**Kick-off: benchtop nanolitre pipetting robot**

Crystallography and screening groups are running out of protein and compound. They need a benchtop robot that moves very small volumes between microplates with a fresh tip for every transfer. We expect to build 150 a year.

**Performance**
- Sixteen channels, 25 nL to 1.2 µL each; within 10 % at 25 nL.
- Five plates on the deck, 1 kg in all when filled.
- One complete transfer, fresh tips included, in 15 s between any two plates.

**It must fit**
- Plates to ANSI/SLAS 1: 127.76 x 85.48 mm, 14.35 mm high, wells at 9, 4.5 or 2.25 mm.
- The tip tape we buy in: perforated polyester, 0.175 mm thick, in packs up to 300 mm across. The tips lie flat on it at 4.5 mm pitch; each has a 0.4 mm piston in a 0.8 mm barrel and reaches 21.5 mm once turned down.
- A head guard, which is a separate project. Leave seats and an earth lead for it.

**Bench and room**
- No more than 1.6 m of bench swept, 500 mm deep, 760 mm high and 28 kg.
- Dry laboratory, 15 to 30 °C, mains 100 to 240 V, safety to IEC 61010-1.

**People**
- Hands will be near the moving plates: nothing that carries plates along the bench may push steadily with more than 65 N.
- An emergency stop cuts motor power, and the head must then stay where it is.
- A technician changes the tape without tools.

**Money and means**
- Works cost of £9,000 or less.
- We are a small instrument workshop. There is £15,000 for tooling in all, and two fitters do assembly and setting.

## Design

**1. What the volumes and plates ask**

A 0.4 mm piston displaces 0.126 µL per millimetre, so 1.2 µL needs 9.55 mm; I give it 10 mm. At the other end, 25 nL is only 0.2 mm, so lost motion matters more than force. Sixteen tips at 4.5 mm fill a 384-well column at once. Wells at 2.25 mm need a small sideways shift, so Y gets ±7 mm. At 9 mm two tips share each well, 2.25 mm either side of its middle.

**2. Move the plates, not the head**

A head travelling over fixed plates would save bench, but it would take the tape with it over about 670 mm, along with a reel over 300 mm across or a long, twisting tape path. I move the deck under a fixed tower. Five pockets at 140 mm pitch, and a rail long enough to stay in both carriages, make it 774 mm long; with travel from -342 to +327 mm it sweeps 1,443 mm, inside the 1.6 m.

The tips stand 8 mm from the machine's middle, almost over the deck's two carriages. The overhanging ends may therefore sag with little effect on the height under the tips.

The deck is 15 mm aluminium, about 4 kg with its size 15 rail. Each pocket has 0.74 and 1.02 mm of play, and a sprung acetal pusher takes it up into one corner.

**3. A deck drive that is weak on purpose**

With plates the deck weighs 5 kg; 3 m/s² asks 15 N plus friction, and the drive gives 26 N steadily. A 42 mm stepper drives a 20-tooth pulley through 3:1, so a full step is 40 / 600 = 0.067 mm. Direct drive would give 0.2 mm, coarse for 2.25 mm wells. The driver is set to 0.65 A peak, so the deck stalls at 52 N. That keeps its long travel under the 65 N limit without a guard.

Y is slow and short: a Tr8 x 2 screw with a sprung nut, which locks itself.

**4. A head that stays up without power**

Z has 30 mm of travel. At 60 mm/s a 2 mm lead would hold itself but turn at 1,800 rpm, where a stepper is weak. An 8 mm lead needs 450 rpm but can run back: the 30 N head puts 30 x 8 / 2π = 0.038 N m on the screw, against a motor detent of 0.015. A brake costs money and current. A long tension spring instead carries the head within 9 N over the whole stroke, which leaves 0.011 N m before the screw's friction and, I estimate, 0.006 after it.

With the head 20 mm down, the tips end 4.5 mm above the pocket floor and the sole clears a plate by 2.6 mm.

**5. Keeping the tape taut while the head dips**

A reel on the head would change its weight as tape is used and upset the balance spring, so it sits on the tower. But then each dip draws tape and each rise leaves slack. The tape's curved guide arms therefore hang from a pivot 22 mm under the reel's axis and swing 20° against a light spring, as a dancer. I estimate that it stores at least 47 mm before the reel slips, against a stroke of 30.

A leaf spring brakes the reel: 14 N x 0.3 x 26 mm = 0.11 N m. Unlike journals, 12 and 10 mm, let the reel seat only one way round.

On the head, two thirteen-pin sprockets 131 mm apart hold the tape. A slanted baffle turns the tips down as they arrive, and a plough lifts the used ones level. The feed's 0.15 N m gives 16 N at the tape.

**6. Gripping sixteen pistons alike**

One rigid jaw would grip the thickest pistons and miss the rest. Sixteen separate fingers in hardened 420 stainless each end in a 0.7 mm leaf, which bends about 0.3 mm and grips with about 11 N. One eccentric shaft closes them. With the fingers' levers it carries about 98 N, and 98 N x 1.05 mm = 0.10 N m, against the geared motor's 0.3.

A second crank presses a polyurethane pad on the barrels and stops at dead centre, so the clamp holds without current.

**7. Forty steps for 25 nL**

A 1 mm lead makes a full step 5 µm, or 0.63 nL; a 2 mm lead would make it 5 % of the smallest dose. The screw runs in a preloaded pair of angular contact bearings. Two springs pull the slide up with at least 24 N, against 5.5 N of weight and an assumed 1 N of drag per piston. The nut then stays on one flank with only 2.5 N to spare, so the drag has to be measured before the springs are settled. The worst demand is about 50 N; the drive is rated at 150.

**8. Frame and covers at 150 a year**

A cast tower needs patterns, and a welded one needs machining after welding. Two 8 mm aluminium side plates, windowed for weight and access, are screwed and dowelled to a 10 mm base. Paired rails lie in grooves against a datum wall, and on X, Y and Z a carriage is pushed against pins, so two fitters need little measuring.

Injection moulds for the large covers would take the whole tooling budget. They are thermoformed ABS with 3° of draft.

**How the pieces are made**
- Side plates, deck, outriggers, head plate, slide and guides: milled 6061, anodised. The base, saddle, table and back plate stay bare; the back plate is the earth point.
- Shafts, sprockets and lock pin: turned 303 stainless. Fingers and anvil: milled, then hardened.
- Fascias, well and rear cover: 1.2 mm steel, laser-cut, folded except for the flat head fascia, and powder coated. Baffle: 0.5 mm stainless.
- Cut edges of the rear cover, deck, outriggers, strips, head plate and baffle: raw, they would cut hands, so all are broken by about 0.3 mm before any finish. The baffle's are broken by 0.1 mm at most, so that it still turns the tips.
- Rollers, pushers and reel supports: acetal, which runs dry.
- Feed chute: printed PA12, since its curved, four-walled duct lets the tape be threaded by pushing.
- Bought: steppers, rails, belts, bearings, couplings, and a 24 V, 150 W supply. Coil springs are wound to our own sizes.

**Leads and stop**

The head's leads hang in a loop of 48 mm radius between two clips. Leads to the rear cover have enough slack for it to stand 200 mm off. The stop button breaks the motor rail only. Its plug has three ways and the supply's has two, so the two leads are told apart.

**Order of assembly**
1. Base, Y rails, saddle, X drive and table.
2. Side plates, Z rails and motor, head fascia, plinth, stage cover and outriggers.
3. Head on the bench. On the sprockets and crank, as on the X shaft in step 1, press one bearing onto the loose shaft, slide both in, then press on the second with the shaft's end on the anvil. No press force then passes through the balls.
4. Head onto its carriages; Z nut and balance spring.
5. Electrics, well, dancer, covers and leads.
6. Front strip on the saddle, then deck, belt and reel.

For service, the rear cover opens onto the controller, and the reel lifts out of open slots.

**Check against the brief**
- Volume range: met, 9.55 of 10 mm used. Within 10 % at 25 nL: to be tested.
- Transfer in 15 s: met by the drive speeds, between the end plates with slow feed: 3.6 feed + 2 x 2.3 deck + 4 x 0.35 Z + 3 x 0.65 piston + 3 x 0.5 clamp and jaw = 13 s.
- Five plates, 1 kg: met; the pockets, 128.5 x 86.5 mm, take the standard's largest footprint, 128.26 x 85.98 mm.
- Tape packs of 300 mm: met, between flanges of 322 mm.
- Swept width 1,443 of 1,600 mm, depth 430 of 500 mm before the mains plug, which must be an angled one, height 684 of 760 mm: met. Mass: 26.6 of 28 kg, 2.1 kg of it outriggers: met.
- Deck push: met along the bench, 0.11 N m x 3 / 6.37 mm = 52 N at stall, under 65 N. Across it, which the limit doesn't cover, the Y screw would push with 200 N over its 14 mm at 1.4 A peak. Its driver is set to 0.4 A, which leaves about 200 x 0.4 / 1.4 = 57 N; whether the sprung nut still runs freely has to be tested. Fingers must be kept out of that gap by a guard strip, which isn't in the model yet.
- Emergency stop: met, it breaks the motor rail, 4 A at most through a 6 A contact.
- Head holds without power: to be tested. The spring's mismatch takes 0.011 of the 0.015 N m before friction, and the tape's pull adds to it. If the head drifts, Z needs a brake.
- Tape change without tools: hand nuts, a knob and a sprung pin need none; threading with the motor rail dead is still to be tried.
- Guard seats and earth lead: met by two latch blocks, a seat on the head and an earth plug.
- Mains range: met by the supply, rated 100 to 240 V. IEC 61010-1: not met until the guard switch below is fitted, then to be tested. 15 to 30 °C: to be tested.
- £9,000 and £15,000: not costed, which has to be done before release. Formed covers, open-loop steppers and the spring instead of a brake serve them.

**Weak spots still open**
- Below a pack radius of 85 mm the dancer reaches its stop and the reel starts with a jerk. Below 50 mm the controller feeds at 20 mm/s; I estimate 15 N of pull against 16 available, which is thin. A reel brake that eases as the pack shrinks has to be worked out.
- Z's lower stop lies below plate depth, so only taught heights protect the plates. The head plate's stop slot must end the stroke 21 mm down, where the sole is still 1.6 mm above a plate.
- The anvil has 0.04 mm of room between the slide's cheeks; some will need fitting by hand until both drawings carry a fit.
- The data lead's plug also fits the sensor sockets, so it needs marking.

**Trapped hands and a tipping deck**
- Until its guard is fitted, hands can get under the head, which the Z drive can press down with up to 125 N: not met. A guard switch in series with the stop button must keep the motor rail dead while the guard is off. Where it sits and what part of the guard works it have to be worked out with the guard's own project; threading tape that way has to be tried.
- With the deck fully out, about 35 N on its end would tip the machine over the feet under its base: (30 - 9.4) N m / 0.58 m. Two 10 mm aluminium outriggers under the deck's sweep therefore reach 450 mm from the middle. Tipping over them takes about (99 + 5) N m / 0.28 m = 370 N, half the weight of a 75 kg person; someone's whole weight still tips it, so a clamp to the bench must be added. They hang 2 mm above the bench, so that the machine stands on its four feet, and bend about 6 mm at that load. Until they touch, about (33 - 9.4) N m / 0.58 m = 41 N on the deck's end still lifts the far feet, by up to 2 mm. A lean of 370 N also puts 370 x 0.71 / 0.043 = 6,100 N on one of the deck's carriages, over the 5,600 N or so that its size bears at rest: longer carriages or a wider spacing have to be worked out.

The model that follows doesn't have the guard switch, which holds up its release.

design.py (build123d, millimetres) builds the pieces and their assembly, and ends with product, the parts list, where each made piece names the folder of its shop programs. Its other words: bodies: what moves as one, the first standing still; joins: how the copies of a body hold; joints: a tree, each at 0 in the pose drawn; stops: copies that meet at the end of a range; loops: pins that close a linkage; couples: gears, screws, belts and cables; followers: pushed along until they touch; springs: their two ends; cables: drawn only; order: each copy with the way it comes from, and how far; show: about six seconds of the product at work; along: threaded on before the wire is fixed; carries: the load of its use; yearly: how many are made in a year; spec: the ratings, loads, sizes and flows of such a product; drives: what moves each axis; tools: tool points with their payload. Part 1 of 5:

FILE: design.py
"""Benchtop nanolitre pipetting robot: five-place deck, sixteen-channel tape-fed head, tip reel on a tower.

x runs along the deck, y to the rear, z up, from the bench under the middle of the centre pocket.
A piece that occurs once is drawn from this datum, where it stands; one that repeats, from its own origin.
"""
import math
from collections import defaultdict, namedtuple
from functools import cache

from build123d import *


# ---------------------------------------------------------------- sizes: base
FOOT_H = 12
FEET = [(x, y) for x in (-150, 150) for y in (-68, 238)]
OUTRIGGER_X, OUTRIGGER_Y, OUTRIGGER_T = (120, 450), (-15, 105), 10  # they hang 2 above the bench, and bear when someone leans on the deck's end
BASE_X, BASE_Y, BASE_Z = (-188, 188), (-91, 263), (FOOT_H, 22)
PLINTH_X, PLINTH_Y, PLINTH_TOP, PLINTH_ARCH, PLINTH_WALL = 195, (-98, 270), 67, 540, 3
PLINTH_BLOCKS = [(side * 179, y) for side in (-1, 1) for y in (-20, 200)]
STAGE_X, STAGE_Y, STAGE_TOP, STAGE_WALL = 168, (-84, 108), 99, 2.8
STAGE_WINDOW_X, STAGE_WINDOW_Y = (-48, 48), (-69, 67)
STAGE_BLOCKS, COVER_BLOCK = [(x, y) for x in (-160.5, 160.5) for y in (-58, 82)], (14, 30)
STAGE_VENTS, STAGE_VENT, STAGE_VENT_Z = (-46, 12, 70), (48, 10), 58
DRAFT = 3  # of the formed covers
SEAM = 1  # between covers
STAGE_GAP = 1.2  # round the foot of the formed stage cover as it drops through the plinth

# ---------------------------------------------------------------- sizes: Y saddle and X drive
Y_TRAVEL, Y_RAIL_X, Y_RAIL_L, Y_LEAD = 7, 36, 95, 2
RAIL_SEAT = 1  # paired rails lie in grooves this deep, each against the wall on the same side
DATUM_PIN, DATUM_SET = (3, 8), 5  # a carriage is pushed against two of these while its screws are tightened
SADDLE_X, SADDLE_Y, SADDLE_Z = (-55, 55), (-60, 60), (34, 41)
PILLARS, PILLAR_D, PILLAR_SPIGOT = [(x, y) for x in (-38, 38) for y in (-50, 50)], 12, (8, 2)
TABLE_X, TABLE_Y, TABLE_Z = (-45, 45), (-60, 58), (83, 95)
Y_SCREW_Z, Y_MOTOR_Y, Y_BRACKET_T = 52, 125, 8
Y_NUT_Y = (50, 60)
Y_BUFFER, Y_SENSOR, BELT_SET = (-14, 22), (12, 20), 1.2  # each belt is tightened in slots of this much either way
X_MOTOR_Y, X_MOTOR_Z, X_PLATE_T = -34, 65, 3
X_SPACERS = [(x, X_MOTOR_Y + y) for x in (-26, 26) for y in (-8, 8)]
X_SHAFT_Y = X_MOTOR_Y + 58.6  # centres for a belt of 100 teeth
X_TEETH, X_WHEEL_TEETH, BELT_PITCH = 20, 60, 2
X_IDLERS, X_IDLER_D = [(-13.6, 41), (13.6, 41)], 13
X_BELT_Y, X_BELT_Z, X_BELT_W, BELT_CLAMP_Y = 47.9, 104, 6, 48.53
X_BUFFERS, X_SENSOR, X_SENSOR_CABLE = [(-22, -34), (22, -34)], (-6, -44), (18, -46)
STOP_PIN, BUFFER_D, BUFFER_L = (6, 24), 10, 14  # each end stop is a hardened pin in a polyurethane sleeve

# ---------------------------------------------------------------- sizes: deck
DECK_X, DECK_Y, DECK_Z, DECK_BEVEL = (-387, 387), (-67, 67), (110, 125), 0.8
POCKET_PITCH, POCKET, POCKET_DEPTH, POCKET_R = 140, (128.5, 86.5), 6, 1.6  # for plates to ANSI/SLAS 1, 127.76 x 85.48, corners R1.6 to R4.8
POCKET_BEVEL, POCKET_RIM, POCKET_RIM_R, POCKET_LEAD_IN = 3.25, (135, 97), 6.5, 30  # the ends are bevelled at 45, the long sides at this angle
POCKET_XS = [k * POCKET_PITCH for k in range(-2, 3)]
PUSHER_SLOT_X, PUSHER_SLOT_Z, PUSHER_HUB = (57.5, 88), (116.4, 123.2), (74, -62.5)
PLATE_CENTRE, OUTER_COLUMN = (-0.37, 0.51), 52.875  # of a 1536 well plate that is pushed into its corner
X_TRAVEL = (-342, 327)  # the outer columns of the end plates are under the tips at -340.5 and 325.2
X_RAIL_Y, X_RAIL_L, X_RAIL_SEAT, X_CARRIAGES = -5, 770, 111, (-23, 20)
BELT_CLAMP_X, BELT_POST = 375.5, (6.5, 4)
STRIP_X, STRIP_Y, STRIP_Z = (-77, 221), (-87, -68), (109, 110.5)
STRIP_BRACKET_X, STRIP_BRACKET_Z, STRIP_RIB_Y = (-75, 37), (100.5, 106), (-71, -62)
STRIP_ROW, STRIP_PITCH, STRIP_HOLE = -76.5, 15, 8
STRIP_SCREWS, LIP_SCREWS, STRIP_SIGHTS = (-42, -5.5, 31), (-24, 13), (-69, -57.5)
LIP_X, LIP_T = (-131, 126), 3

# ---------------------------------------------------------------- sizes: tower
FRAME_X, FRAME_Y, FRAME_Z = (54, 62), (95.5, 260.8), (BASE_Z[1], 590)
BACK_Y = (FRAME_Y[1] - 8, FRAME_Y[1])
WELL_SHELF_Z, Z_SHELF_Z, Z_SHELF_Y = (322, 330), (112, 120), (168, 222)
COVER_X, COVER_Y, COVER_FOOT, COVER_TOP, COVER_WALL = 52, (88, 264.5), 40, (602, 613), 3.2
COVER_SIDE = [(100, 89), (123, 175), (125, 263)]  # the arc of its outer side
COVER_SCREW_ZS, COVER_FRONT = (100, 330, 560), (98.8, 572)  # three screws at the rear, and one into a block behind the front wall
LAMP_XS, LAMP_W, LAMP_CUT = (-87, -67.5), 4, 11
SHEET = 1.2  # of the fascias, the well and the rear cover
FASCIA_Y = (FRAME_Y[0] - SHEET, FRAME_Y[0])
OPENING_X, OPENING_Z, FASCIA_FOOT, FASCIA_SPLIT, FASCIA_TOP = (-41, 41), (142, 305), 92, 307, 545
WELL_X, WELL_FOOT, WELL_END = (-40, 21), 338, 297
REAR_X, REAR_Y, REAR_Z, REAR_FALL, REAR_TIP = 110, 320, (72, 604), 3, 138
REEL, REEL_R, REEL_FLANGE_XS, REEL_FLANGE_T = (152, 523), 161, (-33, 7), 3
REEL_CORE_D, JOURNAL_DS, SPINDLE_X = 34, (12, 10), (-49.7, 31.7)  # unlike journals, so that the reel seats only one way round
DRAG_Y, DRAG_W, DRAG_T, DRAG_PAD_Z, DRAG_FOOT_Z = 177, 12, 0.6, (528, 531), (559, 576)
REEL_SIGHTS = (50, 78, 106, 134)  # holes that show how much tape is left
ARM_R, ARM_T, ARM_XS, ARM_SWEEP, ARM_HOLE_STEP = (164, 187), 4, (-35.5, 9), (-13, 67), 9.2
# The guide arms are a dancer. They hang by a spoke from a pivot just under the reel's axis, so that the tape draws them along their own arc into the well, against a spring
DANCER_PIVOT, DANCER_SWING, SPOKE_T, SPOKE_HUB, DANCER_PIN, DANCER_POST = (156, 501), 20, 5, 14, (166, 421), (107, 421)
ROLLER_D, ROLLER_RIM, HOOD_GAP = 18, 1, 3.3
SUPPORT_FOOT, SUPPORT_BACK, SUPPORT_TOP, SUPPORT_SLANT = 488, 185, 592.5, 25
LATCH_X, LATCH_Y, LATCH_Z, LATCH_HOLE, LATCH_NOTCH = (41.5, FRAME_X[0]), (FRAME_Y[0], 112), (266, 295), (44.6, 289), 47.5  # one on each side, for the head cover

# ---------------------------------------------------------------- sizes: Z axis and electrics
Z_TRAVEL, Z_LEAD, Z_SCREW = (-28, 2), 8, (-10, 201)
Z_RAIL_YS, Z_RAIL_L, Z_RAIL_MID, Z_CARRIAGE_Z = (114, 188), 85, 267, 281
Z_BLOCK_X, Z_BLOCK_Y, Z_BLOCK_Z = (32, FRAME_X[0]), (104, 202), (224, 310)
Z_RAIL_X, Z_BLOCK_SCREW_YS, Z_BLOCK_SCREW_ZS = Z_BLOCK_X[0] + RAIL_SEAT, (132, 170), (234, 300)
Z_NUT_Z = (175, 187)
Z_BUFFER, Z_SENSOR = (138, 250), (158, 268)
BALANCE_X, BALANCE_Y, BALANCE_Z = -26, 210, (200, 313)
SUPPLY, SUPPLY_Z = (97, 30, 159), 195
BOARD, BOARD_Z, BOARD_LIFT, BOARD_T = (104, 160), 205, 8, 1.6
BOARD_HOLES = [(x, y) for x in (-47, 47) for y in (-75, 0, 75)]
LOOM_HOLES, LOOM_HOLE_D = [(-33, 298), (6, 302), (24, 100)], 22
CORD_HOLE, CORD_HOLE_D, CORD_D = (30, 302), 12, 6  # the mains cord has a way of its own
LOOM_D, LOOM_R, CLIP_T, CLIP_ARM = 16, 48, 1.2, 17  # the loom to the head hangs in a loop of this radius between two clips
FRAME_CLIP, HEAD_CLIP = (224, 296), (108, 205)
SOCKETS = {"tape motor": (-36, 58), "clamp motor": (-12, 58), "jaw motor": (12, 58), "piston motor": (36, 58), "x motor": (-36, -58), "y motor": (-12, -58), "z motor": (12, -58),  # on the controller board
           "z sensor": (-34, 72), "clamp sensor": (-20, 72), "jaw sensor": (-6, 72), "nose": (13, 72), "lamps": (33, 72), "x sensor": (-34, -72), "y sensor": (-20, -72), "fan": (0, -72), "data": (28, -72),
           "24 V": (-42, 14), "stop": (-42, -16)}
REAR_POSTS = [(x, z) for x in (-45, 45) for z in (80, 315)]
FAN_Z, INLET, DATA_PORT = 215, (72, 120), (-72, 120)
STOP_BUTTON, STOP_D = (290, 555), 22  # on the right side, high above the deck; its head stands 22 clear of the cover, in sight and reach from the front

# ---------------------------------------------------------------- sizes: head
TIP_X, TIP_PITCH, TIPS = -8, 4.5, 16
PISTON_D, BARREL_D, TAPE_T, TIP_REACH = 0.4, 0.8, 0.175, 21.5  # a tip reaches so far below the fold of its tab
TIP_YS = [(k - (TIPS - 1) / 2) * TIP_PITCH for k in range(TIPS)]
PLATE_X, PLATE_Y, PLATE_Z, RISER_Y, RISER_TOP, TAIL_FOOT = (2, 20), (-81, 215), (160, 272), 63, 304, 174
FRONT_STEP, FRONT_WEB = (-58, 190), 13  # ahead of this y and above this z the plate ends at that x
UPPER_WINDOW_Y, LOWER_WINDOW_Y, LOWER_WINDOW_FOOT = (-22, 22), (-20, 28), 172
TAIL_WEB = 15  # the tail is pocketed from the left to this x
SOLE_X, SOLE_Y, SOLE_Z, TAPE_Z = (TIP_X + 0.6, 33), (-58, 90), (156, PLATE_Z[0]), 165
LEDGE_Z, LEDGE_SCREWS = (266, 269), [(11, -26.5), (11, 26.5)]
SCREW_X, THRUST_Z, PISTON_STROKE, PISTON_LEAD = 8.5, (217, 231), 10, 1
PISTON_RANGE = (-0.4, PISTON_STROKE + 0.4)  # the light barriers end the stroke, ahead of these stops
NUT_Z, NUT_SCREW_YS = (194, 202), (-11, 11)
PISTON_RAIL_Y, PISTON_RAIL_L, PISTON_RAIL_MID, PISTON_CARRIAGE_Z = 55, 70, 237, 241
SLIDE_X, CHEEK_Y, EAR_X, SLIDE_TOP, SLIDE_TAIL = (-21, 1), (40.5, 46), (-11, -5), 273, 73
POST_Y, POST_D, POST_Z, SHORT_POST, LONG_POST, SPRING_X = 43.2, 2.5, (169, 240), 22, 41, 31
CAM, CAM_D, CAM_THROW = (-13, 212), 8, 1.05
FINGER_PIVOT, FINGER_ROD, FINGER_W, FINGER_Z = (-4.5, 186), (-7.5, 199), 3.5, (170, 220)
CAGE_X, CAGE_Z, ANVIL_X, JAW_STRIP_T = (-12, 1), (170, 191.5), TIP_X - PISTON_D / 2, 1.5
FINGER_HEEL, FINGER_LEAF, ANVIL_BEVEL, CAGE_RELIEF, CAGE_DOWEL = 2.4, 0.7, 0.6, 174, (-5, 176.5)
JAW_SCREWS = [(s * y, z) for s in (-1, 1) for y, z in ((9.5, 188.5), (17.5, 188.5), (9.5, 180), (17.5, 180), (38.2, 188.5), (38.2, 182.5))]
HOOK_X, HOOK_D, JAW_SPRING_Y = -24, 2, 38
FLAG_X, FLAG_T, FLAG_TAB, FLAG_SCREW_ZS, FORK_Y, FORK_ZS = -15, 0.8, 4, (250, 260), -71.5, (249, 270)
LIMIT_BOARD, LIMIT_AT, LIMIT_HOLES = (15, 46), (-73, 250), [(0, 10.5), (0, -8)]
CRANK, CRANK_D, CRANK_THROW, CRANK_BLOCK_Y = (-22, 250), 18, 4, (14, 46)
GEARMOTOR_Y = {"jaw": 78, "clamp": 82}
MOTOR_PLATE_T, COUPLING_L, RING_MAGNET_L = 5, 16.5, 10
BAR_PIVOT, BAR_FACE, BAR_Z, LEVER_W, LEVER_TOP = (-18, 182.5), -24, (172, 180), 11, 265
PAD_X, PAD_Y, PAD_Z, PIVOT_D = (TIP_X - 1.6, TIP_X - 0.1), (-34.5, 34.5), (163, TAPE_Z), 2.5  # closed, each barrel dents the pad by 0.3
LUG_Y, HANGER_Y, BAR_BEVEL, HANGER_BEVEL = (41.8, 46.3), (46.5, 52), 6, 1
# Baffle and plough turn a tip at a pressure angle under 50 degrees: the tips next to the sixteen lie 20 degrees under level, with their ends above the sole
PLOUGH_Y, PLOUGH_RISE, PLOUGH_HOLE = (-56.5, -34.6), ((-33, 161.3), (-43, TAPE_Z)), (-54, 160)
BAFFLE_X, BAFFLE_Z, BAFFLE_T, BAFFLE_SCREW_X = (-31, -14.5), (161, 170), 0.5, -28
BAFFLE_RAMP, BAFFLE_ENDS, BAFFLE_LIP = (35, 44), (-54.5, 64), (56, 3)  # the rear wing turns up at this y, by so much
BAFFLE_EDGE, BAFFLE_KNEE, BAFFLE_LEAD = TIP_X - BARREL_D / 2 - 0.5, TIP_X - 2.5, (33.2, {-1: 39, 1: 44})  # its inner edge falls back from this y, and has done so by these
TAPE_TEETH, TAPE_MOTOR_TEETH, TAPE_MOTOR, TAPE_BELT_XS = 28, 16, (167, 212), (24, 34.5)
SPROCKET_RUN = (159 - TAPE_TEETH) * BELT_PITCH / 2 - 0.15  # a belt of 159 teeth, with 0.3 of slack for the tensioner
SPROCKET_YS, SPROCKET_Z, SPROCKET_PINS = (68 - SPROCKET_RUN, 68), 174.5, 13
SPROCKET_D = SPROCKET_PINS * TIP_PITCH / math.pi  # at the tape; the tips lie between it and the drum
DRUM_D, SHOE_D = SPROCKET_D - 2 * BARREL_D - TAPE_T, SPROCKET_D + 1
# The tape runs from the reel's underside over the dancer's roller and the well roller, under the arm block's hood, through the well shelf, down the feed chute and over the rear guide
FEED_X, FEED_Y, FEED_Z, FEED_R, FEED_MOUTH = (-33.5, PLATE_X[0] + 1), 141, 190, 20, 104  # its right wall lies in the head plate's pocket
FEED_GAP, FEED_WALL, FEED_SIDE, FUNNEL_Z, FUNNEL_FLARE, FEED_EARS, FEED_EAR_T = 4, 1.5, 3, (306, 319), 6, [(140, 181.5), (151, 301)], 4
TENSION_PIVOT, TENSION_ROLLER, TENSION_EYE, TENSION_POST, TENSION_X, TENSION_D = (33, 194), (0, 188), (30, 225), (-28, 223), (33, 35), 17
NOSE_X, NOSE_Y, NOSE_Z, NOSE_TOP, NOSE_SCREW_YS = (-23.5, 5), (-87, -46.5), (189, 196.5), 224, (-54.5, -72)
EXIT, EXIT_D, NOSE_COVER_X = (-86, 178.5), 20, 33.5
FRONT_KNOB, FRONT_GUIDE_PIN, REAR_KNOB = (-78.5, 170.5), (-78.5, 177.5), (83, 174.5)
GUIDE_PIVOT, GUIDE_STOP, GUIDE_POSTS, GUIDE_SWING, CHUTE_SCREW = (97, 183), (89, 180), ((89, 168.5), (91, 192.5)), 12, (83, 191.5)
LOCK_X, LOCK_BODY_X, LOCK_BORE_X, LOCK_PULL = (-29.5, 5), (-6, 1.5), -18.5, 3.5  # the rear knob pulls a sprung pin out of the head plate
SEAT_X, SEAT_Y, SEAT_Z = (-22, PLATE_X[0]), (71, 92), (292, RISER_TOP)
SENSOR, SENSOR_HOLE = (22, 7), 5  # the Hall board, and its screw's distance from the end


# ---------------------------------------------------------------- sizes: bought parts
Rail = namedtuple("Rail", "width height waist pitch hole head sink top gap wide long steel along apart thread deep")
RAIL_7 = Rail(7, 4.8, 5.8, 15, 2.4, 4.2, 2.3, 8, 1.5, 17, 30.8, 21.8, 13, 12, 2, 2.5)
RAIL_12 = Rail(12, 8, 10, 25, 3.5, 6, 4.5, 13, 3, 27, 45.4, 32.4, 20, 20, 3, 3.5)
RAIL_15 = Rail(15, 10, 12.6, 40, 3.5, 6, 4.5, 16, 4, 32, 42.1, 26.7, 20, 25, 3, 4)
NEMA_SIDE, NEMA_HOLES, NEMA_PILOT, NEMA_CAP = 42, [(u, v) for u in (-15.5, 15.5) for v in (-15.5, 15.5)], 22, 10  # NEMA 17
NEMA_TAB, NEMA_CORNER = 28, 2
GEARHEAD_D, GEARHEAD_PILOT, GEARHEAD_HOLE, GEARHEAD_L = 22, 11, 9, 24
LEAD_NUT_HOLE, LEAD_NUT_BARREL, LEAD_NUT_FLANGE, LEAD_PITCH = 8, 10.2, 3.5, 2
BEARING_D, BEARING_W, BEARING_LIP = 13, 4, 11  # 695
BEARING_FLANGE = (15, 1)  # F695
BEARING_SEAT, THRUST_D, THRUST_LIP = BEARING_D + 0.03, 11, 8.6  # the 695s are bonded, which keeps their play; the 719/4 pair is held by its retainer
SUPPLY_HOLES, FAN_HOLES = [(u, v) for u in (-38.5, 38.5) for v in (-58.5, 58.5)], [(u, v) for u in (-25, 25) for v in (-25, 25)]
SENSOR_LIFT, MAGNET = 6, (6, 2)
WASHER_M2_5, WASHER_M3, WASHER_M4 = (6, 2.7, 0.5), (7, 3.2, 0.5), (9, 4.3, 0.8)


# ---------------------------------------------------------------- features
X, Y, Z = Vector(1, 0, 0), Vector(0, 1, 0), Vector(0, 0, 1)
ADD, CUT, KEEP = Mode.ADD, Mode.SUBTRACT, Mode.INTERSECT
SIDES = (-1, 1)
HERE = Location()


def about(middle, size):
    return (middle - size / 2, middle + size / 2)


def mid(span):
    return (span[0] + span[1]) / 2


def size(span):
    return span[1] - span[0]


def on_side(side, span):
    return tuple(sorted(side * v for v in span))


def polar(centre, radius, angle):
    return (centre[0] + radius * math.cos(math.radians(angle)), centre[1] + radius * math.sin(math.radians(angle)))


def slope(angle):
    return math.tan(math.radians(angle))


def across(axis, level):
    """The sketch plane across an axis; its coordinates are (y, z), (x, z) or (x, y)."""
    return {"x": Plane.YZ.offset(level), "y": Plane.XZ.offset(-level), "z": Plane.XY.offset(level)}[axis]


def outline(corners):
    """A face from its corners: (u, v) is sharp, (u, v, r) rounded, and (u, v, "arc") a point that an arc passes through."""
    points, edges, runs = [Vector(*c[:2]) for c in corners], [], []
    for k, (corner, p) in enumerate(zip(corners, points)):
        before, after = points[k - 1], points[(k + 1) % len(points)]
        if len(corner) == 2 or corner[2] == 0:
            runs.append((p, p))
        elif corner[2] == "arc":
            runs.append((before, after))
            edges.append(Edge.make_three_point_arc(before, p, after))
        else:
            a, b = (before - p).normalized(), (after - p).normalized()
            half = math.radians(a.get_angle(b)) / 2
            reach = corner[2] / math.tan(half)
            runs.append((p + a * reach, p + b * reach))
            edges.append(Edge.make_three_point_arc(runs[-1][0], p + (a + b).normalized() * corner[2] * (1 / math.sin(half) - 1), runs[-1][1]))
    edges += [Edge.make_line(a[1], b[0]) for a, b in zip(runs, runs[1:] + runs[:1]) if (a[1] - b[0]).length > 1e-6]
    return Face(Wire(edges))


def sweep_along(axis, face, span, mode=ADD):
    extrude(across(axis, min(span)) * face, amount=abs(size(span)), dir={"x": X, "y": Y, "z": Z}[axis], mode=mode)


def prism(axis, corners, span, mode=ADD):
    """Extrudes an outline along an axis, between two levels."""
    sweep_along(axis, outline(corners), span, mode)


def box_corners(u, v, r=0):
    return [(u[0], v[0], r), (u[1], v[0], r), (u[1], v[1], r), (u[0], v[1], r)]


def block(x, y, z, mode=ADD, r=0, along="z"):
    """A block between limits; r rounds the edges that run along an axis."""
    u, v, span = {"x": (y, z, x), "y": (x, z, y), "z": (x, y, z)}[along]
    prism(along, box_corners(u, v, r), span, mode)


def disc(axis, centre, d, span, mode=ADD):
    sweep_along(axis, Face(Wire.make_circle(d / 2, Plane((*centre, 0)))), span, mode)


def slot(axis, a, b, width, span, mode=CUT):
    """A round-ended slot between two centres."""
    way = math.degrees(math.atan2(b[1] - a[1], b[0] - a[0]))
    r = width / 2
    prism(axis, [polar(a, r, way + 90), (*polar(a, r, way + 180), "arc"), polar(a, r, way - 90), polar(b, r, way - 90), (*polar(b, r, way), "arc"), polar(b, r, way + 90)], span, mode)


def arc_slot(axis, centre, radius, angles, width, span):
    """A round-ended slot along an arc, between two centres."""
    (start, end), r = angles, width / 2
    a, b = (polar(centre, radius, angle) for angle in angles)
    prism(axis, [polar(a, r, start + 180), (*polar(a, r, start - 90), "arc"), polar(a, r, start), (*polar(centre, radius + r, mid(angles)), "arc"),
                 polar(b, r, end), (*polar(b, r, end + 90), "arc"), polar(b, r, end + 180), (*polar(centre, radius - r, mid(angles)), "arc")], span, CUT)


def bevel(a, b, up, width, run_out):
    """Chamfers a straight edge from a to b, which seen from up has the air on its left."""
    a, along = Vector(a), Vector(b) - Vector(a)
    plane = Plane(a - along.normalized() * run_out, x_dir=up.cross(along), z_dir=along)
    extrude(plane * outline([(0.1, 0.1), (-width - 0.1, 0.1), (0.1, -width - 0.1)]), amount=along.length + 2 * run_out, dir=along, mode=CUT)


def turned(profile, mode=ADD):
    """Revolves corners (diameter, z) about the z axis."""
    revolve(Plane.XZ * outline([(c[0] / 2, *c[1:]) for c in profile]), Axis.Z, mode=mode)


def folded(axis, path, t, span, radius=None):
    """A strip of sheet along a path of corners, its thickness on the path's left."""
    radius, points = radius or t, [Vector(*p) for p in path]
    lefts = [Z.cross((b - a).normalized()) for a, b in zip(points, points[1:])]
    near, far = [], []
    for p, a, b in zip(points, lefts[:1] + lefts, lefts + lefts[-1:]):
        turn, q = a.cross(b).Z, p + (a + b) * (t / (1 + a.dot(b)))
        radii = (0, 0) if abs(turn) < 1e-9 else (radius + t, radius) if turn > 0 else (radius, radius + t)
        near.append((p.X, p.Y, radii[0]))
        far.append((q.X, q.Y, radii[1]))
    prism(axis, near + far[::-1], span)


def facing(at, way, x_dir=None):
    """The place of a piece whose z axis points along way."""
    return Plane(at, x_dir=x_dir, z_dir=way).location


def swung(at, axis, angle):
    return Pos(at) * Location((0, 0, 0), axis, angle) * Pos(-Vector(at))


def at_x(x, points):
    return [(x, y, z) for y, z in points]


def at_y(y, points):
    return [(x, y, z) for x, z in points]


def at_z(z, points):
    return [(x, y, z) for x, y in points]


def grid(us, vs):
    return [(u, v) for u in us for v in vs]


# ---------------------------------------------------------------- holes and screws
# Each screwed joint is stated once; both pieces take their holes from it, and so do their programs.
PITCH = {2: 0.4, 2.5: 0.45, 3: 0.5, 4: 0.7, 5: 0.8, 6: 1}
CLEARANCE = {2: 2.4, 2.5: 2.9, 3: 3.4, 4: 4.5, 5: 5.5}
CAP_HEAD = {2: 3.8, 2.5: 4.5, 3: 5.5, 4: 7, 5: 8.5}
STANDARD = {"Cap": "ISO4762", "Button": "ISO7380", "Countersunk": "ISO10642"}
Bore = namedtuple("Bore", "kind at way d depth")  # kind: drill, flat, ream, tap or sink
BORES, SCREWS, FIXINGS = defaultdict(list), defaultdict(list), {}
LEAD_IN = 0.3


def bore(piece, points, way, d, depth, kind="drill"):
    if piece:
        BORES[piece] += [Bore(kind, Vector(p), way, d, depth) for p in points]


def tapped(piece, points, way, d, depth, through=False):
    bore(piece, points, way, d - PITCH[d], depth if through else depth + 2 * PITCH[d])
    bore(piece, points, way, d, depth, "tap")


def reamed(piece, points, way, d, depth, through=False):
    bore(piece, points, way, round((d - 0.2) * 20) / 20, depth if through else depth + 1)
    bore(piece, points, way, d, depth, "ream")


def seat(piece, points, way, d=BEARING_SEAT, depth=BEARING_W):
    """A bearing seat with its lead-in."""
    bore(piece, points, way, d, depth, "flat")
    bore(piece, points, way, d + 2 * LEAD_IN, LEAD_IN, "sink")


def fix(name, body, screw, points, way, clamps, into=None, sunk=0, through=0, pose=HERE):
    """Screws whose heads bear at points and whose shanks point along way. clamps: (piece, thickness) under the head, None for a piece
    that has its own holes; into: the piece that is tapped, all the way if through gives its thickness; sunk: the counterbore's depth."""
    kind, d, length = screw
    points, grip = [Vector(p) for p in points], 0
    if sunk:
        bore(clamps[0][0], [p - way * sunk for p in points], way, CAP_HEAD[d] + 0.5, sunk, "flat")
    if kind == "Countersunk":
        bore(clamps[0][0], points, way, 2.24 * d + 0.1, (2.24 * d + 0.1 - CLEARANCE[d]) / 2, "sink")
    for piece, thickness in clamps:
        bore(piece, [p + way * grip for p in points], way, CLEARANCE[d], thickness)
        grip += thickness
    tapped(into, [p + way * grip for p in points], way, d, through or round(length - grip + 1.5 * PITCH[d] + 0.05, 1), bool(through))
    first = len(SCREWS[screw])
    SCREWS[screw] += [pose * facing(p, -way) for p in points]
    FIXINGS[name] = (body, [f"{screw_name(screw)}-{first + k + 1}" for k in range(len(points))], pose.orientation, way)


def screw_name(screw):
    return "{} screw M{}x{}".format(*screw)


def drill(piece):
    """Cuts the piece's holes."""
    for kind in ("drill", "flat", "ream", "tap", "sink"):
        tools = [Solid.make_cone(b.d / 2, b.d / 2 - b.depth, b.depth, Plane(b.at, z_dir=b.way)) if kind == "sink" else Solid.make_cylinder(b.d / 2, b.depth, Plane(b.at, z_dir=b.way)) for b in BORES[piece] if b.kind == kind]
        if tools:
            add(tools, mode=CUT)


def rail_holes(rail, length):
    count = int((length - 8) // rail.pitch) + 1
    return [(k - (count - 1) / 2) * rail.pitch for k in range(count)]


def rail_grip(rail):
    return rail.height - rail.sink


def carriage_holes(rail):
    """Along and across the rail."""
    return grid(about(0, rail.along), about(0, rail.apart))


def rail_groove(rail, middle):
    """Across the groove for a rail: the lower wall is its datum."""
    return (middle - rail.width / 2, middle + rail.width / 2 + 1)


def beside(rail):
    """From a rail's middle to the datum pins of its carriage."""
    return (rail.wide + DATUM_PIN[0]) / 2


def round_motor(centre, holes=NEMA_HOLES):
    return [(centre[0] + u, centre[1] + v) for u, v in holes]


# Base and Y axis
FOOT_SEAT = 3.4
fix("feet", "frame", ("Cap", 5, 12), at_z(FOOT_H - FOOT_SEAT, FEET), Z, [(None, FOOT_SEAT)], "Base plate", through=size(BASE_Z))
OUTRIGGER_SCREWS, OUTRIGGER_SEAT = grid((130, 174), (-40, 40)), 4.6
fix("outriggers", "frame", ("Cap", 5, 12), at_z(FOOT_H - OUTRIGGER_SEAT, [(side * x, mid(OUTRIGGER_Y) + y) for side in SIDES for x, y in OUTRIGGER_SCREWS]), Z, [(None, OUTRIGGER_SEAT)], "Base plate", through=size(BASE_Z))
bore("Outrigger", at_z(0, OUTRIGGER_SCREWS), Z, CLEARANCE[5], OUTRIGGER_T)
bore("Outrigger", at_z(0, OUTRIGGER_SCREWS), Z, CAP_HEAD[5] + 0.5, OUTRIGGER_T - OUTRIGGER_SEAT, "flat")
fix("y rails", "frame", ("Cap", 3, 10), at_z(BASE_Z[1] - RAIL_SEAT + rail_grip(RAIL_12), grid((-Y_RAIL_X, Y_RAIL_X), rail_holes(RAIL_12, Y_RAIL_L))), -Z, [(None, rail_grip(RAIL_12))], "Base plate")
fix("y bracket", "frame", ("Cap", 4, 16), at_z(FOOT_H + 4.4, grid((-22, 22), [Y_MOTOR_Y - Y_BRACKET_T / 2])), Z, [("Base plate", 5.6)], "Y motor bracket", sunk=4.4)
fix("y motor", "frame", ("Cap", 3, 12), at_y(Y_MOTOR_Y - Y_BRACKET_T, round_motor((0, Y_SCREW_Z))), Y, [("Y motor bracket", Y_BRACKET_T)])
STOP_SEATS = {"Base plate": 7, "Table": 10, "Z rail block": 7}  # how deep their stop pins sit
reamed("Base plate", at_z(BASE_Z[1], [Y_BUFFER]), -Z, STOP_PIN[0], size(BASE_Z), True)
fix("y sensor", "frame", ("Button", 2.5, 12), at_z(BASE_Z[1] + SENSOR_LIFT + BOARD_T, [Y_SENSOR]), -Z, [(None, SENSOR_LIFT + BOARD_T)], "Base plate")
fix("plinth", "frame", ("Cap", 3, 10), at_z(FOOT_H + 3.5, PLINTH_BLOCKS), Z, [("Base plate", 6.5)], sunk=3.5)
fix("stage cover", "frame", ("Cap", 3, 10), at_z(FOOT_H + 3.5, STAGE_BLOCKS), Z, [("Base plate", 6.5)], sunk=3.5)
fix("saddle", "saddle", ("Cap", 3, 8), at_z(SADDLE_Z[0] + 5, [(s * Y_RAIL_X + v, u) for s in SIDES for u, v in carriage_holes(RAIL_12)]), -Z, [("Saddle plate", 5)], sunk=size(SADDLE_Z) - 5)
SADDLE_DATUMS = grid([Y_RAIL_X + beside(RAIL_12)], about(0, 26))
reamed("Saddle plate", at_z(SADDLE_Z[0], SADDLE_DATUMS), Z, DATUM_PIN[0], size(SADDLE_Z), True)
seat("Saddle plate", at_z(SADDLE_Z[1], PILLARS), -Z, PILLAR_SPIGOT[0], PILLAR_SPIGOT[1] + 0.3)
seat("Table", at_z(TABLE_Z[0], PILLARS), Z, PILLAR_SPIGOT[0], PILLAR_SPIGOT[1] + 0.3)
for piece, span in (("Base plate", BASE_Z), ("Saddle plate", SADDLE_Z)):  # a key reaches the screws that tighten the X motor's belt
    bore(piece, at_z(span[1], X_SPACERS), -Z, 5, size(span))
fix("pillars", "saddle", ("Cap", 4, 12), at_z(SADDLE_Z[0], PILLARS), Z, [("Saddle plate", size(SADDLE_Z))])
fix("y nut block", "saddle", ("Cap", 3, 12), at_z(SADDLE_Z[0], grid((-12, 12), [mid(Y_NUT_Y)])), Z, [("Saddle plate", size(SADDLE_Z))], "Y nut block")
Y_NUT_HOLES, Y_NUT_L = grid((-LEAD_NUT_HOLE, LEAD_NUT_HOLE), [0]), 25
fix("y nut", "saddle", ("Cap", 3, 16), at_y(Y_NUT_Y[0], round_motor((0, Y_SCREW_Z), Y_NUT_HOLES)), Y, [("Y nut block", size(Y_NUT_Y))])
fix("table", "saddle", ("Cap", 4, 16), at_z(TABLE_Z[1] - 4.4, PILLARS), -Z, [("Table", size(TABLE_Z) - 4.4)], sunk=4.4)
PILLAR_L, PILLAR_THREAD = TABLE_Z[0] - SADDLE_Z[1], 12
SENSOR_CHIP, SENSOR_PLUG = 6, 16  # from the board's screw to its Hall switch, and to the mouth of its side-entry socket
Y_MAGNET = (Y_SENSOR[0], Y_SENSOR[1] + SENSOR_CHIP + Y_TRAVEL)  # each axis finds its home at one end
X_MAGNET, Z_MAGNET = (X_SENSOR[0] + SENSOR_CHIP - X_TRAVEL[0] - 8, X_SENSOR[1]), (Z_SENSOR[0], Z_SENSOR[1] + SENSOR_CHIP)
bore("Saddle plate", at_z(SADDLE_Z[0], [Y_MAGNET]), Z, MAGNET[0] + 0.1, MAGNET[1], "flat")

# X axis
fix("x carriages", "saddle", ("Cap", 3, 12), at_z(TABLE_Z[0] + 3.5, [(x + u, X_RAIL_Y + v) for x in X_CARRIAGES for u, v in carriage_holes(RAIL_15)]), Z, [("Table", size(TABLE_Z) - 3.5)], sunk=3.5)
fix("x motor", "saddle", ("Cap", 3, 6), at_z(X_MOTOR_Z + X_PLATE_T, round_motor((0, X_MOTOR_Y))), -Z, [("X motor plate", X_PLATE_T)])
fix("x motor plate", "saddle", ("Cap", 3, 25), at_z(X_MOTOR_Z, X_SPACERS), Z, [(None, TABLE_Z[0] - X_MOTOR_Z)], "Table", through=size(TABLE_Z))
fix("x sensor", "saddle", ("Button", 2.5, 12), at_z(TABLE_Z[1] + SENSOR_LIFT + BOARD_T, [X_SENSOR]), -Z, [(None, SENSOR_LIFT + BOARD_T)], "Table")
seat("Table", [(0, X_SHAFT_Y, TABLE_Z[1])], -Z)
seat("Table", [(0, X_SHAFT_Y, TABLE_Z[0])], Z)
bore("Table", [(0, X_SHAFT_Y, TABLE_Z[1])], -Z, BEARING_LIP, size(TABLE_Z))
TABLE_DATUMS = [(x + u, X_RAIL_Y - beside(RAIL_15)) for x in X_CARRIAGES for u in about(0, 22)]
reamed("Table", at_z(TABLE_Z[1], TABLE_DATUMS), -Z, DATUM_PIN[0], DATUM_SET)
tapped("Table", at_z(TABLE_Z[1], X_IDLERS), -Z, 4, size(TABLE_Z), True)
reamed("Table", at_z(TABLE_Z[1], X_BUFFERS), -Z, STOP_PIN[0], size(TABLE_Z), True)
bore("Strip bracket", at_z(STRIP_BRACKET_Z[1], grid(STRIP_SIGHTS, [STRIP_ROW])), -Z, STRIP_HOLE, size(STRIP_BRACKET_Z))
bore("Table", at_z(TABLE_Z[1], [X_SENSOR_CABLE]), -Z, 8, size(TABLE_Z))
fix("strip bracket", "saddle", ("Cap", 3, 12), at_z(TABLE_Z[1] + 7, grid((-22, 22), [TABLE_Y[0] + 4])), -Z, [("Strip bracket", 7)], "Table", sunk=STRIP_BRACKET_Z[1] - TABLE_Z[1] - 7)
fix("lip", "saddle", ("Button", 3, 8), at_z(STRIP_Z[0], grid(LIP_SCREWS, [STRIP_ROW])), -Z, [("Strip lip", LIP_T)], "Strip bracket", through=size(STRIP_BRACKET_Z))
fix("strip", "saddle", ("Cap", 3, 10), at_z(STRIP_Z[1] + WASHER_M3[2], grid(STRIP_SCREWS, [STRIP_ROW])), -Z, [(None, WASHER_M3[2]), ("Front strip", size(STRIP_Z)), ("Strip lip", LIP_T)], "Strip bracket", through=size(STRIP_BRACKET_Z))
DECK_STOPS = [(x + side * (BUFFER_D + CAP_HEAD[5]) / 2 - end, y) for side, (x, y), end in zip(SIDES, X_BUFFERS, X_TRAVEL[::-1])]  # screw heads; without one the deck slides off
BELT_CLAMP_H, BELT_CLAMP_GRIP, BELT_CLAMP_HOLES = 10.8, 6.3, [(-4, -6), (-4, 6)]
PUSHER_Z, PUSHER_HOLES = (0.5, 6.6), [(-7, 0), (0, 0)]
fix("x rail", "deck", ("Cap", 3, 10), at_z(X_RAIL_SEAT - rail_grip(RAIL_15), grid(rail_holes(RAIL_15, X_RAIL_L), [X_RAIL_Y])), Z, [(None, rail_grip(RAIL_15))], "Deck")
fix("pushers", "deck", ("Cap", 2.5, 8), at_z(DECK_Z[0] + 3.2, [(x + PUSHER_HUB[0] + u, PUSHER_HUB[1]) for x in POCKET_XS for u, _ in PUSHER_HOLES]), Z, [("Deck", PUSHER_SLOT_Z[0] - DECK_Z[0] - 3.2)], sunk=3.2)
fix("deck stops", "deck", ("Cap", 5, 8), at_z(DECK_Z[0], DECK_STOPS), Z, [], "Deck")
fix("belt clamps", "deck", ("Cap", 3, 12), at_z(DECK_Z[0] - BELT_CLAMP_GRIP, [(s * (BELT_CLAMP_X + u), BELT_CLAMP_Y + v) for s in SIDES for u, v in BELT_CLAMP_HOLES]), Z, [(None, BELT_CLAMP_GRIP)], "Deck")
bore("Deck", at_z(DECK_Z[0], [X_MAGNET]), Z, MAGNET[0] + 0.1, MAGNET[1], "flat")
tapped("Plate pusher", at_z(PUSHER_Z[1], PUSHER_HOLES), -Z, 2.5, PUSHER_Z[1], True)

# Tower
FRAME_MID, FRAME_T = mid(FRAME_X), size(FRAME_X)
FRAME_DOWELS = grid((-FRAME_MID, FRAME_MID), (135, 225))
SUPPORT_SCREWS, WELL_SCREWS = [(108, 510), (172, 505), (172, 578)], [(125, 501.5), (177, 540)]
for side, hand in ((-1, "Left"), (1, "Right")):
    plate, way, face = f"{hand} side plate", X * -side, side * FRAME_X[1]
    fix(f"{hand} plate", "frame", ("Cap", 4, 16), at_z(FOOT_H + 4.4, grid([side * FRAME_MID], (110, 180, 246))), Z, [("Base plate", 5.6)], plate, sunk=4.4)
    dowels = [p for p in FRAME_DOWELS if p[0] * side > 0]
    reamed("Base plate", at_z(BASE_Z[1], dowels), -Z, 4, 6)
    bore(plate, at_z(BASE_Z[1], dowels), Z, 3.85, 8)
    bore(plate, at_z(BASE_Z[1], dowels), Z, 4.05, 8, "ream")
    fix(f"{hand} back", "frame", ("Cap", 4, 16), at_x(face, grid([mid(BACK_Y)], (65, 180, 295))), way, [(plate, FRAME_T)], "Back plate")
    fix(f"{hand} z shelf", "frame", ("Cap", 4, 16), at_x(face, grid((175, 215), [mid(Z_SHELF_Z)])), way, [(plate, FRAME_T)], "Z motor shelf")
    fix(f"{hand} well shelf", "frame", ("Cap", 4, 16), at_x(face, grid((115, 180, 240), [mid(WELL_SHELF_Z)])), way, [(plate, FRAME_T)], "Well shelf")
    fix(f"{hand} support", "frame", ("Cap", 4, 16), at_x(face, SUPPORT_SCREWS), way, [(plate, FRAME_T)], f"{hand} reel support")
    fix(f"{hand} head fascia", "frame", ("Button", 3, 8), at_y(FASCIA_Y[0], grid([side * FRAME_MID], (110, 200, 281))), Y, [("Head fascia", SHEET)], plate)
    fix(f"{hand} reel fascia", "frame", ("Button", 3, 8), at_y(FASCIA_Y[0], grid([side * FRAME_MID], (345, 440, 530))), Y, [("Reel fascia", SHEET)], plate)
    fix(f"{hand} cover", "frame", ("Countersunk", 3, 12), at_y(FRAME_Y[1] + COVER_WALL + 0.4, grid([side * FRAME_MID], COVER_SCREW_ZS)), -Y, [(f"{hand} cover", COVER_WALL + 0.4)], plate)
    fix(f"{hand} cover front", "frame", ("Button", 3, 12), at_x(side * FRAME_X[0], [COVER_FRONT]), X * side, [(plate, FRAME_T)])
    wall = WELL_X[side > 0]
    fix(f"{hand} well top", "frame", ("Button", 3, 8), at_x(wall - side * SHEET, WELL_SCREWS), X * side, [(f"{hand} well side", SHEET)], f"{hand} reel support")
    fix(f"{hand} well foot", "frame", ("Button", 3, 8), at_z(WELL_SHELF_Z[1] + SHEET, grid([wall - side * 8], (106, 126))), -Z, [(f"{hand} well side", SHEET)], "Well shelf", through=size(WELL_SHELF_Z))
fix("z block", "frame", ("Cap", 4, 16), at_x(FRAME_X[1], grid(Z_BLOCK_SCREW_YS, Z_BLOCK_SCREW_ZS)), -X, [("Right side plate", FRAME_T)], "Z rail block")
Z_BLOCK_DOWELS = grid([mid(Z_BLOCK_SCREW_YS)], Z_BLOCK_SCREW_ZS)
reamed("Z rail block", at_x(FRAME_X[0], Z_BLOCK_DOWELS), -X, 4, 6)
reamed("Right side plate", at_x(FRAME_X[0], Z_BLOCK_DOWELS), X, 4.05, FRAME_T, True)
fix("latch block", "frame", ("Cap", 3, 16), at_x(-FRAME_X[1], [(LATCH_Y[1] - 4, Z_CARRIAGE_Z)]), X, [("Left side plate", FRAME_T)], "Latch block")

for side, piece in zip(SIDES, ("Latch block", "Z rail block")):
    bore(piece, [(side * LATCH_HOLE[0], LATCH_Y[0], LATCH_HOLE[1])], Y, 4, 8)
DRAG_X = WELL_X[1] - SHEET
fix("drag spring", "frame", ("Button", 3, 8), at_x(DRAG_X - DRAG_T, grid([DRAG_Y], (DRAG_FOOT_Z[0] + 5, DRAG_FOOT_Z[1] - 4))), X, [("Drag spring", DRAG_T), ("Right well side", SHEET)], "Right reel support")
fix("z rails", "frame", ("Cap", 3, 10), at_x(Z_RAIL_X - rail_grip(RAIL_12), grid(Z_RAIL_YS, [Z_RAIL_MID + u for u in rail_holes(RAIL_12, Z_RAIL_L)])), X, [(None, rail_grip(RAIL_12))], "Z rail block")
reamed("Z rail block", at_x(Z_BLOCK_X[0], [Z_BUFFER]), X, STOP_PIN[0], STOP_SEATS["Z rail block"])
fix("z sensor", "frame", ("Button", 2.5, 12), at_x(Z_BLOCK_X[0] - SENSOR_LIFT - BOARD_T, [Z_SENSOR]), X, [(None, SENSOR_LIFT + BOARD_T)], "Z rail block")
fix("z motor", "frame", ("Cap", 3, 12), at_z(Z_SHELF_Z[1], round_motor(Z_SCREW)), -Z, [("Z motor shelf", size(Z_SHELF_Z))])
bore("Left side plate", at_x(-FRAME_X[1], [(Z_RAIL_YS[0] - RAIL_12.apart / 2, Z_CARRIAGE_Z + s * RAIL_12.along / 2) for s in SIDES]), X, 8, FRAME_T)  # a driver reaches the front carriage
BALANCE_POST_D, BALANCE_POST_L = 5, 38
reamed("Left side plate", [(-FRAME_X[0], BALANCE_Y, BALANCE_Z[1])], -X, BALANCE_POST_D, FRAME_T, True)
WELL_BACK_X = (WELL_X[0] + SHEET + 0.3, WELL_X[1] - SHEET - 0.3)
WELL_BACK = [(184, WELL_SHELF_Z[1]), (215, WELL_SHELF_Z[1]), (280, 385), (316.5, 455), (316.5, 545)]
fix("well back", "frame", ("Button", 3, 8), at_z(WELL_SHELF_Z[1] + SHEET, grid(about(mid(WELL_X), 36), [196])), -Z, [("Well back", SHEET)], "Well shelf", through=size(WELL_SHELF_Z))

LAMP_SOCKET = Vector(0, LAMP_CUT + 8, -6.7)
bore("Lamp window", [LAMP_SOCKET], -Y, 3.1, 5)

# Reel's guide arms
ARM_MID = mid(ARM_R)
ROLLERS, ARM_ROOTS = ([polar(REEL, ARM_MID, 270 + a) for a in angles] for angles in ((-ARM_SWEEP[1], -6.7), (5, 10.5)))
ARM_GAP, ARM_AXLES, LARGE_WASHER = (ARM_XS[0] + ARM_T, ARM_XS[1]), ROLLERS[:1] + ARM_ROOTS, (12, 4.3, 1)
SPOKE_X = (ARM_XS[1] + ARM_T, ARM_XS[1] + ARM_T + SPOKE_T)
ARM_BLOCK_X, ARM_BLOCK_Y, ARM_BLOCK_TOP, ARM_CHEEK_X = (ARM_GAP[0] + 1, ARM_GAP[1] - 1), (124, 161), 361, 3  # it stands between the moving arms
DANCER_SCREW, DANCER_PIN_SCREW, WELL_ROLLER_SCREW = (8, 30, 6, 3), (5, 13, 4, 1.5), (6, 30, 5, 2.5)  # shoulder screws: diameter, length, thread, head
END_PLAY = 0.2
fix("arm block", "frame", ("Cap", 4, 16), at_z(WELL_SHELF_Z[1] + 9, grid(about(mid(ARM_GAP), 14), [ARM_BLOCK_Y[1] - 8])), -Z, [("Arm block", 9)], "Well shelf", sunk=ARM_BLOCK_TOP - WELL_SHELF_Z[1] - 9, through=size(WELL_SHELF_Z))
tapped("Arm block", at_x(ARM_BLOCK_X[1], ROLLERS[1:]), -X, WELL_ROLLER_SCREW[2], ARM_BLOCK_X[1] - ARM_CHEEK_X, True)
fix("Left arm", "dancer", ("Button", 4, 12), at_x(ARM_XS[0], ARM_ROOTS), X, [(None, ARM_T)])
fix("Left axle", "dancer", ("Button", 4, 12), at_x(ARM_XS[0] - LARGE_WASHER[2], ROLLERS[:1]), X, [(None, LARGE_WASHER[2] + ARM_T)])
fix("Right axle", "dancer", ("Button", 4, 12), at_x(SPOKE_X[0], ROLLERS[:1]), -X, [(None, ARM_T)])
fix("spoke", "dancer", ("Countersunk", 4, 16), at_x(SPOKE_X[1], ARM_ROOTS), -X, [("Dancer spoke", SPOKE_T), (None, ARM_T)])
for at, screw in ((DANCER_PIVOT, DANCER_SCREW), (DANCER_PIN, DANCER_PIN_SCREW)):
    tapped("Dancer spoke", at_x(SPOKE_X[1], [at]), -X, screw[2], SPOKE_T, True)
DANCER_BOSS_X, DANCER_HEAD_X = SPOKE_X[1] + END_PLAY / 2, SPOKE_X[1] + DANCER_SCREW[1] - END_PLAY / 2  # the ends of its bearing in the acetal support
reamed("Right reel support", at_x(DANCER_BOSS_X, [DANCER_PIVOT]), X, DANCER_SCREW[0] + 0.05, DANCER_HEAD_X - DANCER_BOSS_X + 0.5)
bore("Right reel support", at_x(FRAME_X[0], [DANCER_PIVOT]), -X, 12, FRAME_X[0] - DANCER_HEAD_X, "flat")
bore("Right side plate", at_x(FRAME_X[1], [DANCER_PIVOT]), -X, 12, FRAME_T)
reamed("Right side plate", at_x(FRAME_X[0], [DANCER_POST]), X, BALANCE_POST_D, FRAME_T, True)
DANCER_SPRING_X = FRAME_X[1] - BALANCE_POST_L + 2

# Electrics
BOARD_Y, REAR_IN = BACK_Y[1] + BOARD_LIFT, REAR_Y - SHEET
BOARD_POSTS, EARTH_STUDS, FAN_T = round_motor((0, BOARD_Z), BOARD_HOLES), grid([-28], (86, 98, 110)), 25
fix("supply", "frame", ("Cap", 3, 10), at_y(BACK_Y[1], round_motor((0, SUPPLY_Z), SUPPLY_HOLES)), -Y, [("Back plate", size(BACK_Y))])
fix("controller", "frame", ("Button", 3, 6), at_y(BOARD_Y + BOARD_T, BOARD_POSTS), -Y, [(None, BOARD_T)])
LUG_T, LOCK_WASHER_T, TOOTH_WASHER_T, STUD_FLANGE = 0.8, 0.9, 0.5, 1
EARTH_STACK = TOOTH_WASHER_T + LUG_T + LOCK_WASHER_T
fix("earth", "frame", ("Button", 4, 8), at_y(BACK_Y[1] + EARTH_STACK, EARTH_STUDS), -Y, [(None, EARTH_STACK)], "Back plate", through=size(BACK_Y))
tapped("Back plate", at_y(BACK_Y[1], BOARD_POSTS), -Y, 3, size(BACK_Y), True)
tapped("Back plate", at_y(BACK_Y[1], REAR_POSTS), -Y, 4, size(BACK_Y), True)
fix("rear cover", "frame", ("Button", 4, 8), at_y(REAR_Y, REAR_POSTS), -Y, [("Rear cover", SHEET)])
FAN_SCREWS, INLET_SCREWS, COVER_EARTH = round_motor((0, FAN_Z), FAN_HOLES), grid(about(INLET[0], 40), [INLET[1]]), (72, 172)
fix("fan", "frame", ("Button", 4, 30), at_y(REAR_Y, FAN_SCREWS), -Y, [("Rear cover", SHEET)])
fix("inlet", "frame", ("Countersunk", 3, 8), at_y(REAR_Y + 3, INLET_SCREWS), -Y, [(None, 3), ("Rear cover", SHEET)])
fix("data port", "frame", ("Button", 3, 6), at_y(REAR_Y, grid(about(DATA_PORT[0], 26), [DATA_PORT[1]])), -Y, [("Rear cover", SHEET)])
HEAD_EARTH, BLOCK_EARTH, NUT_M4 = (37.2, 268), (43, 185), (4, 7, 3.2)
fix("head earth", "frame", ("Button", 4, 8), at_y(Z_BLOCK_Y[0] - EARTH_STACK, [HEAD_EARTH]), Y, [(None, EARTH_STACK)], "Z rail block")
fix("block earth", "frame", ("Button", 4, 8), at_z(Z_BLOCK_Z[1] + EARTH_STACK, [BLOCK_EARTH]), -Z, [(None, EARTH_STACK)], "Z rail block")
CLIP_BOSS = (HEAD_CLIP[0] + CLIP_ARM, HEAD_CLIP[1])
fix("frame clip", "frame", ("Button", 4, 8), at_x(2 * CLIP_T - FRAME_X[0], [(FRAME_CLIP[0], FRAME_CLIP[1] + CLIP_ARM)]), -X, [(None, 2 * CLIP_T)], "Left side plate", through=FRAME_T)
fix("head clip", "head", ("Button", 3, 6), at_x(FEED_X[0] - 2 * CLIP_T, [CLIP_BOSS]), X, [(None, 2 * CLIP_T)])
bore("Feed chute", at_x(FEED_X[0], [CLIP_BOSS]), X, 4, 5)

# Head plate
LEFT, RIGHT, PLATE_T = *PLATE_X, size(PLATE_X)
fix("z carriages", "head", ("Cap", 3, 8), at_x(TAIL_WEB, [(y + v, Z_CARRIAGE_Z + u) for y in Z_RAIL_YS for u, v in carriage_holes(RAIL_12)]), X, [("Head plate", RIGHT - TAIL_WEB)])
HEAD_DATUMS = grid([Z_RAIL_YS[0] - beside(RAIL_12)], about(Z_CARRIAGE_Z, 26))
reamed("Head plate", at_x(RIGHT, HEAD_DATUMS), -X, DATUM_PIN[0], RIGHT - TAIL_WEB, True)
fix("z nut bracket", "head", ("Cap", 3, 25), at_x(RIGHT, grid(about(Z_SCREW[1], 17), [mid(Z_NUT_Z)])), -X, [("Head plate", PLATE_T)], "Z nut bracket")
fix("z nut", "head", ("Cap", 3, 10), at_z(Z_NUT_Z[1] + LEAD_NUT_FLANGE, grid(about(Z_SCREW[0], 2 * LEAD_NUT_HOLE), [Z_SCREW[1]])), -Z, [(None, LEAD_NUT_FLANGE)], "Z nut bracket", through=size(Z_NUT_Z))
fix("tape motor", "head", ("Cap", 3, 8), at_x(RIGHT, round_motor(TAPE_MOTOR)), -X, [(None, RIGHT - TAIL_WEB)])
fix("feed chute", "head", ("Cap", 3, 10), at_x(LEFT - FEED_EAR_T, FEED_EARS), X, [("Feed chute", FEED_EAR_T)], "Head plate")
fix("piston rails", "head", ("Cap", 2, 6), at_x(LEFT + RAIL_SEAT - rail_grip(RAIL_7), grid((-PISTON_RAIL_Y, PISTON_RAIL_Y), [PISTON_RAIL_MID + u for u in rail_holes(RAIL_7, PISTON_RAIL_L)])), X, [(None, rail_grip(RAIL_7))], "Head plate")
fix("ledge", "head", ("Cap", 3, 8), at_z(LEDGE_Z[1], LEDGE_SCREWS), -Z, [("Motor ledge", size(LEDGE_Z))], "Head plate")
fix("piston motor", "head", ("Button", 3, 6), at_z(LEDGE_Z[0], round_motor((SCREW_X, 0))), Z, [("Motor ledge", size(LEDGE_Z))])
RETAINER_T = 2
fix("retainer", "head", ("Countersunk", 2.5, 8), at_z(THRUST_Z[1] + RETAINER_T, grid([mid(PLATE_X)], (-10.5, 10.5))), -Z, [("Bearing retainer", RETAINER_T)], "Head plate")
seat("Head plate", [(SCREW_X, 0, THRUST_Z[1])], -Z, THRUST_D, 2 * BEARING_W)
bore("Head plate", [(SCREW_X, 0, THRUST_Z[1])], -Z, THRUST_LIP, size(THRUST_Z))
fix("sole", "head", ("Countersunk", 3, 10), at_z(SOLE_Z[0], grid([mid(PLATE_X)], (-32, 34, 80))), Z, [("Sole plate", size(SOLE_Z))], "Head plate")
SILL_SCREW, SILL_H = (15.5, -9), LOWER_WINDOW_FOOT - SOLE_Z[1]
fix("sill", "head", ("Cap", 3, 16), at_z(LOWER_WINDOW_FOOT, [SILL_SCREW]), -Z, [(None, SILL_H)], "Sole plate", through=size(SOLE_Z))
bore("Head plate", at_z(SOLE_Z[1], [SILL_SCREW]), Z, CLEARANCE[3], SILL_H)
bore("Head plate", at_z(THRUST_Z[1], [SILL_SCREW]), -Z, 4, size(THRUST_Z))  # a driver reaches it before the retainer is on
HANGER_SCREW_ZS, HANGER_FOOT = (171, 183), 3.5  # the tape passes in the 1.5 under the foot
HANGER_YS, HANGER_DOWEL, HANGER_DOWEL_ZS = (-mid(HANGER_Y), mid(HANGER_Y)), (2, 8), about(mid(HANGER_SCREW_ZS), 4.4)  # two dowels set each hanger between the clamp bar and the sprocket's pins
fix("hangers", "head", ("Cap", 2.5, 20), at_x(RIGHT - 2.7, grid(HANGER_YS, HANGER_SCREW_ZS)), -X, [("Head plate", PLATE_T - 2.7)], sunk=2.7)
fix("baffle", "head", ("Cap", 2.5, 4), at_z(BAFFLE_Z[1] + BAFFLE_T + WASHER_M2_5[2], grid([BAFFLE_SCREW_X], HANGER_YS)), -Z, [(None, WASHER_M2_5[2]), ("Baffle", BAFFLE_T)])
tapped("Hanger", [(0, 0, z - BAR_PIVOT[1]) for z in HANGER_SCREW_ZS], -X, 2.5, 6)
reamed("Hanger", [(0, 0, z - BAR_PIVOT[1]) for z in HANGER_DOWEL_ZS], -X, HANGER_DOWEL[0] + 0.02, HANGER_DOWEL[1] / 2 + 0.5)
reamed("Head plate", at_x(LEFT, grid(HANGER_YS, HANGER_DOWEL_ZS)), X, HANGER_DOWEL[0], HANGER_DOWEL[1] / 2)
tapped("Hanger", [(BAFFLE_SCREW_X - LEFT, 0, BAFFLE_Z[1] - BAR_PIVOT[1])], -Z, 2.5, HANGER_FOOT, True)
reamed("Hanger", [(BAR_PIVOT[0] - LEFT, -size(HANGER_Y) / 2, 0)], Y, PIVOT_D, size(HANGER_Y), True)
fix("nose", "head", ("Cap", 2.5, 30), at_x(NOSE_X[0] + 2, grid(NOSE_SCREW_YS, [mid(NOSE_Z)])), X, [("Nose block", LEFT - NOSE_X[0] - 2)], "Head plate", sunk=2)
fix("nose cover", "head", ("Countersunk", 3, 12), [(9.3, NOSE_Y[0], 217)], Y, [("Nose cover", PLATE_Y[0] - NOSE_Y[0])], "Head plate")
fix("chute", "head", ("Cap", 3, 30), at_x(NOSE_X[0] + 2, [CHUTE_SCREW]), X, [("Tape chute", LEFT - NOSE_X[0] - 2)], "Head plate", sunk=2)
fix("cover seat", "head", ("Cap", 3, 30), at_x(SEAT_X[0] + 3.2, grid(about(mid(SEAT_Y), 11), [SEAT_Z[1] - 6])), X, [("Cover seat", size(SEAT_X) - 3.2)], "Head plate", sunk=3.2)
fix("limit board", "head", ("Cap", 2.5, 6), at_x(LEFT - BOARD_T, round_motor(LIMIT_AT, LIMIT_HOLES)), X, [(None, BOARD_T)], "Head plate")
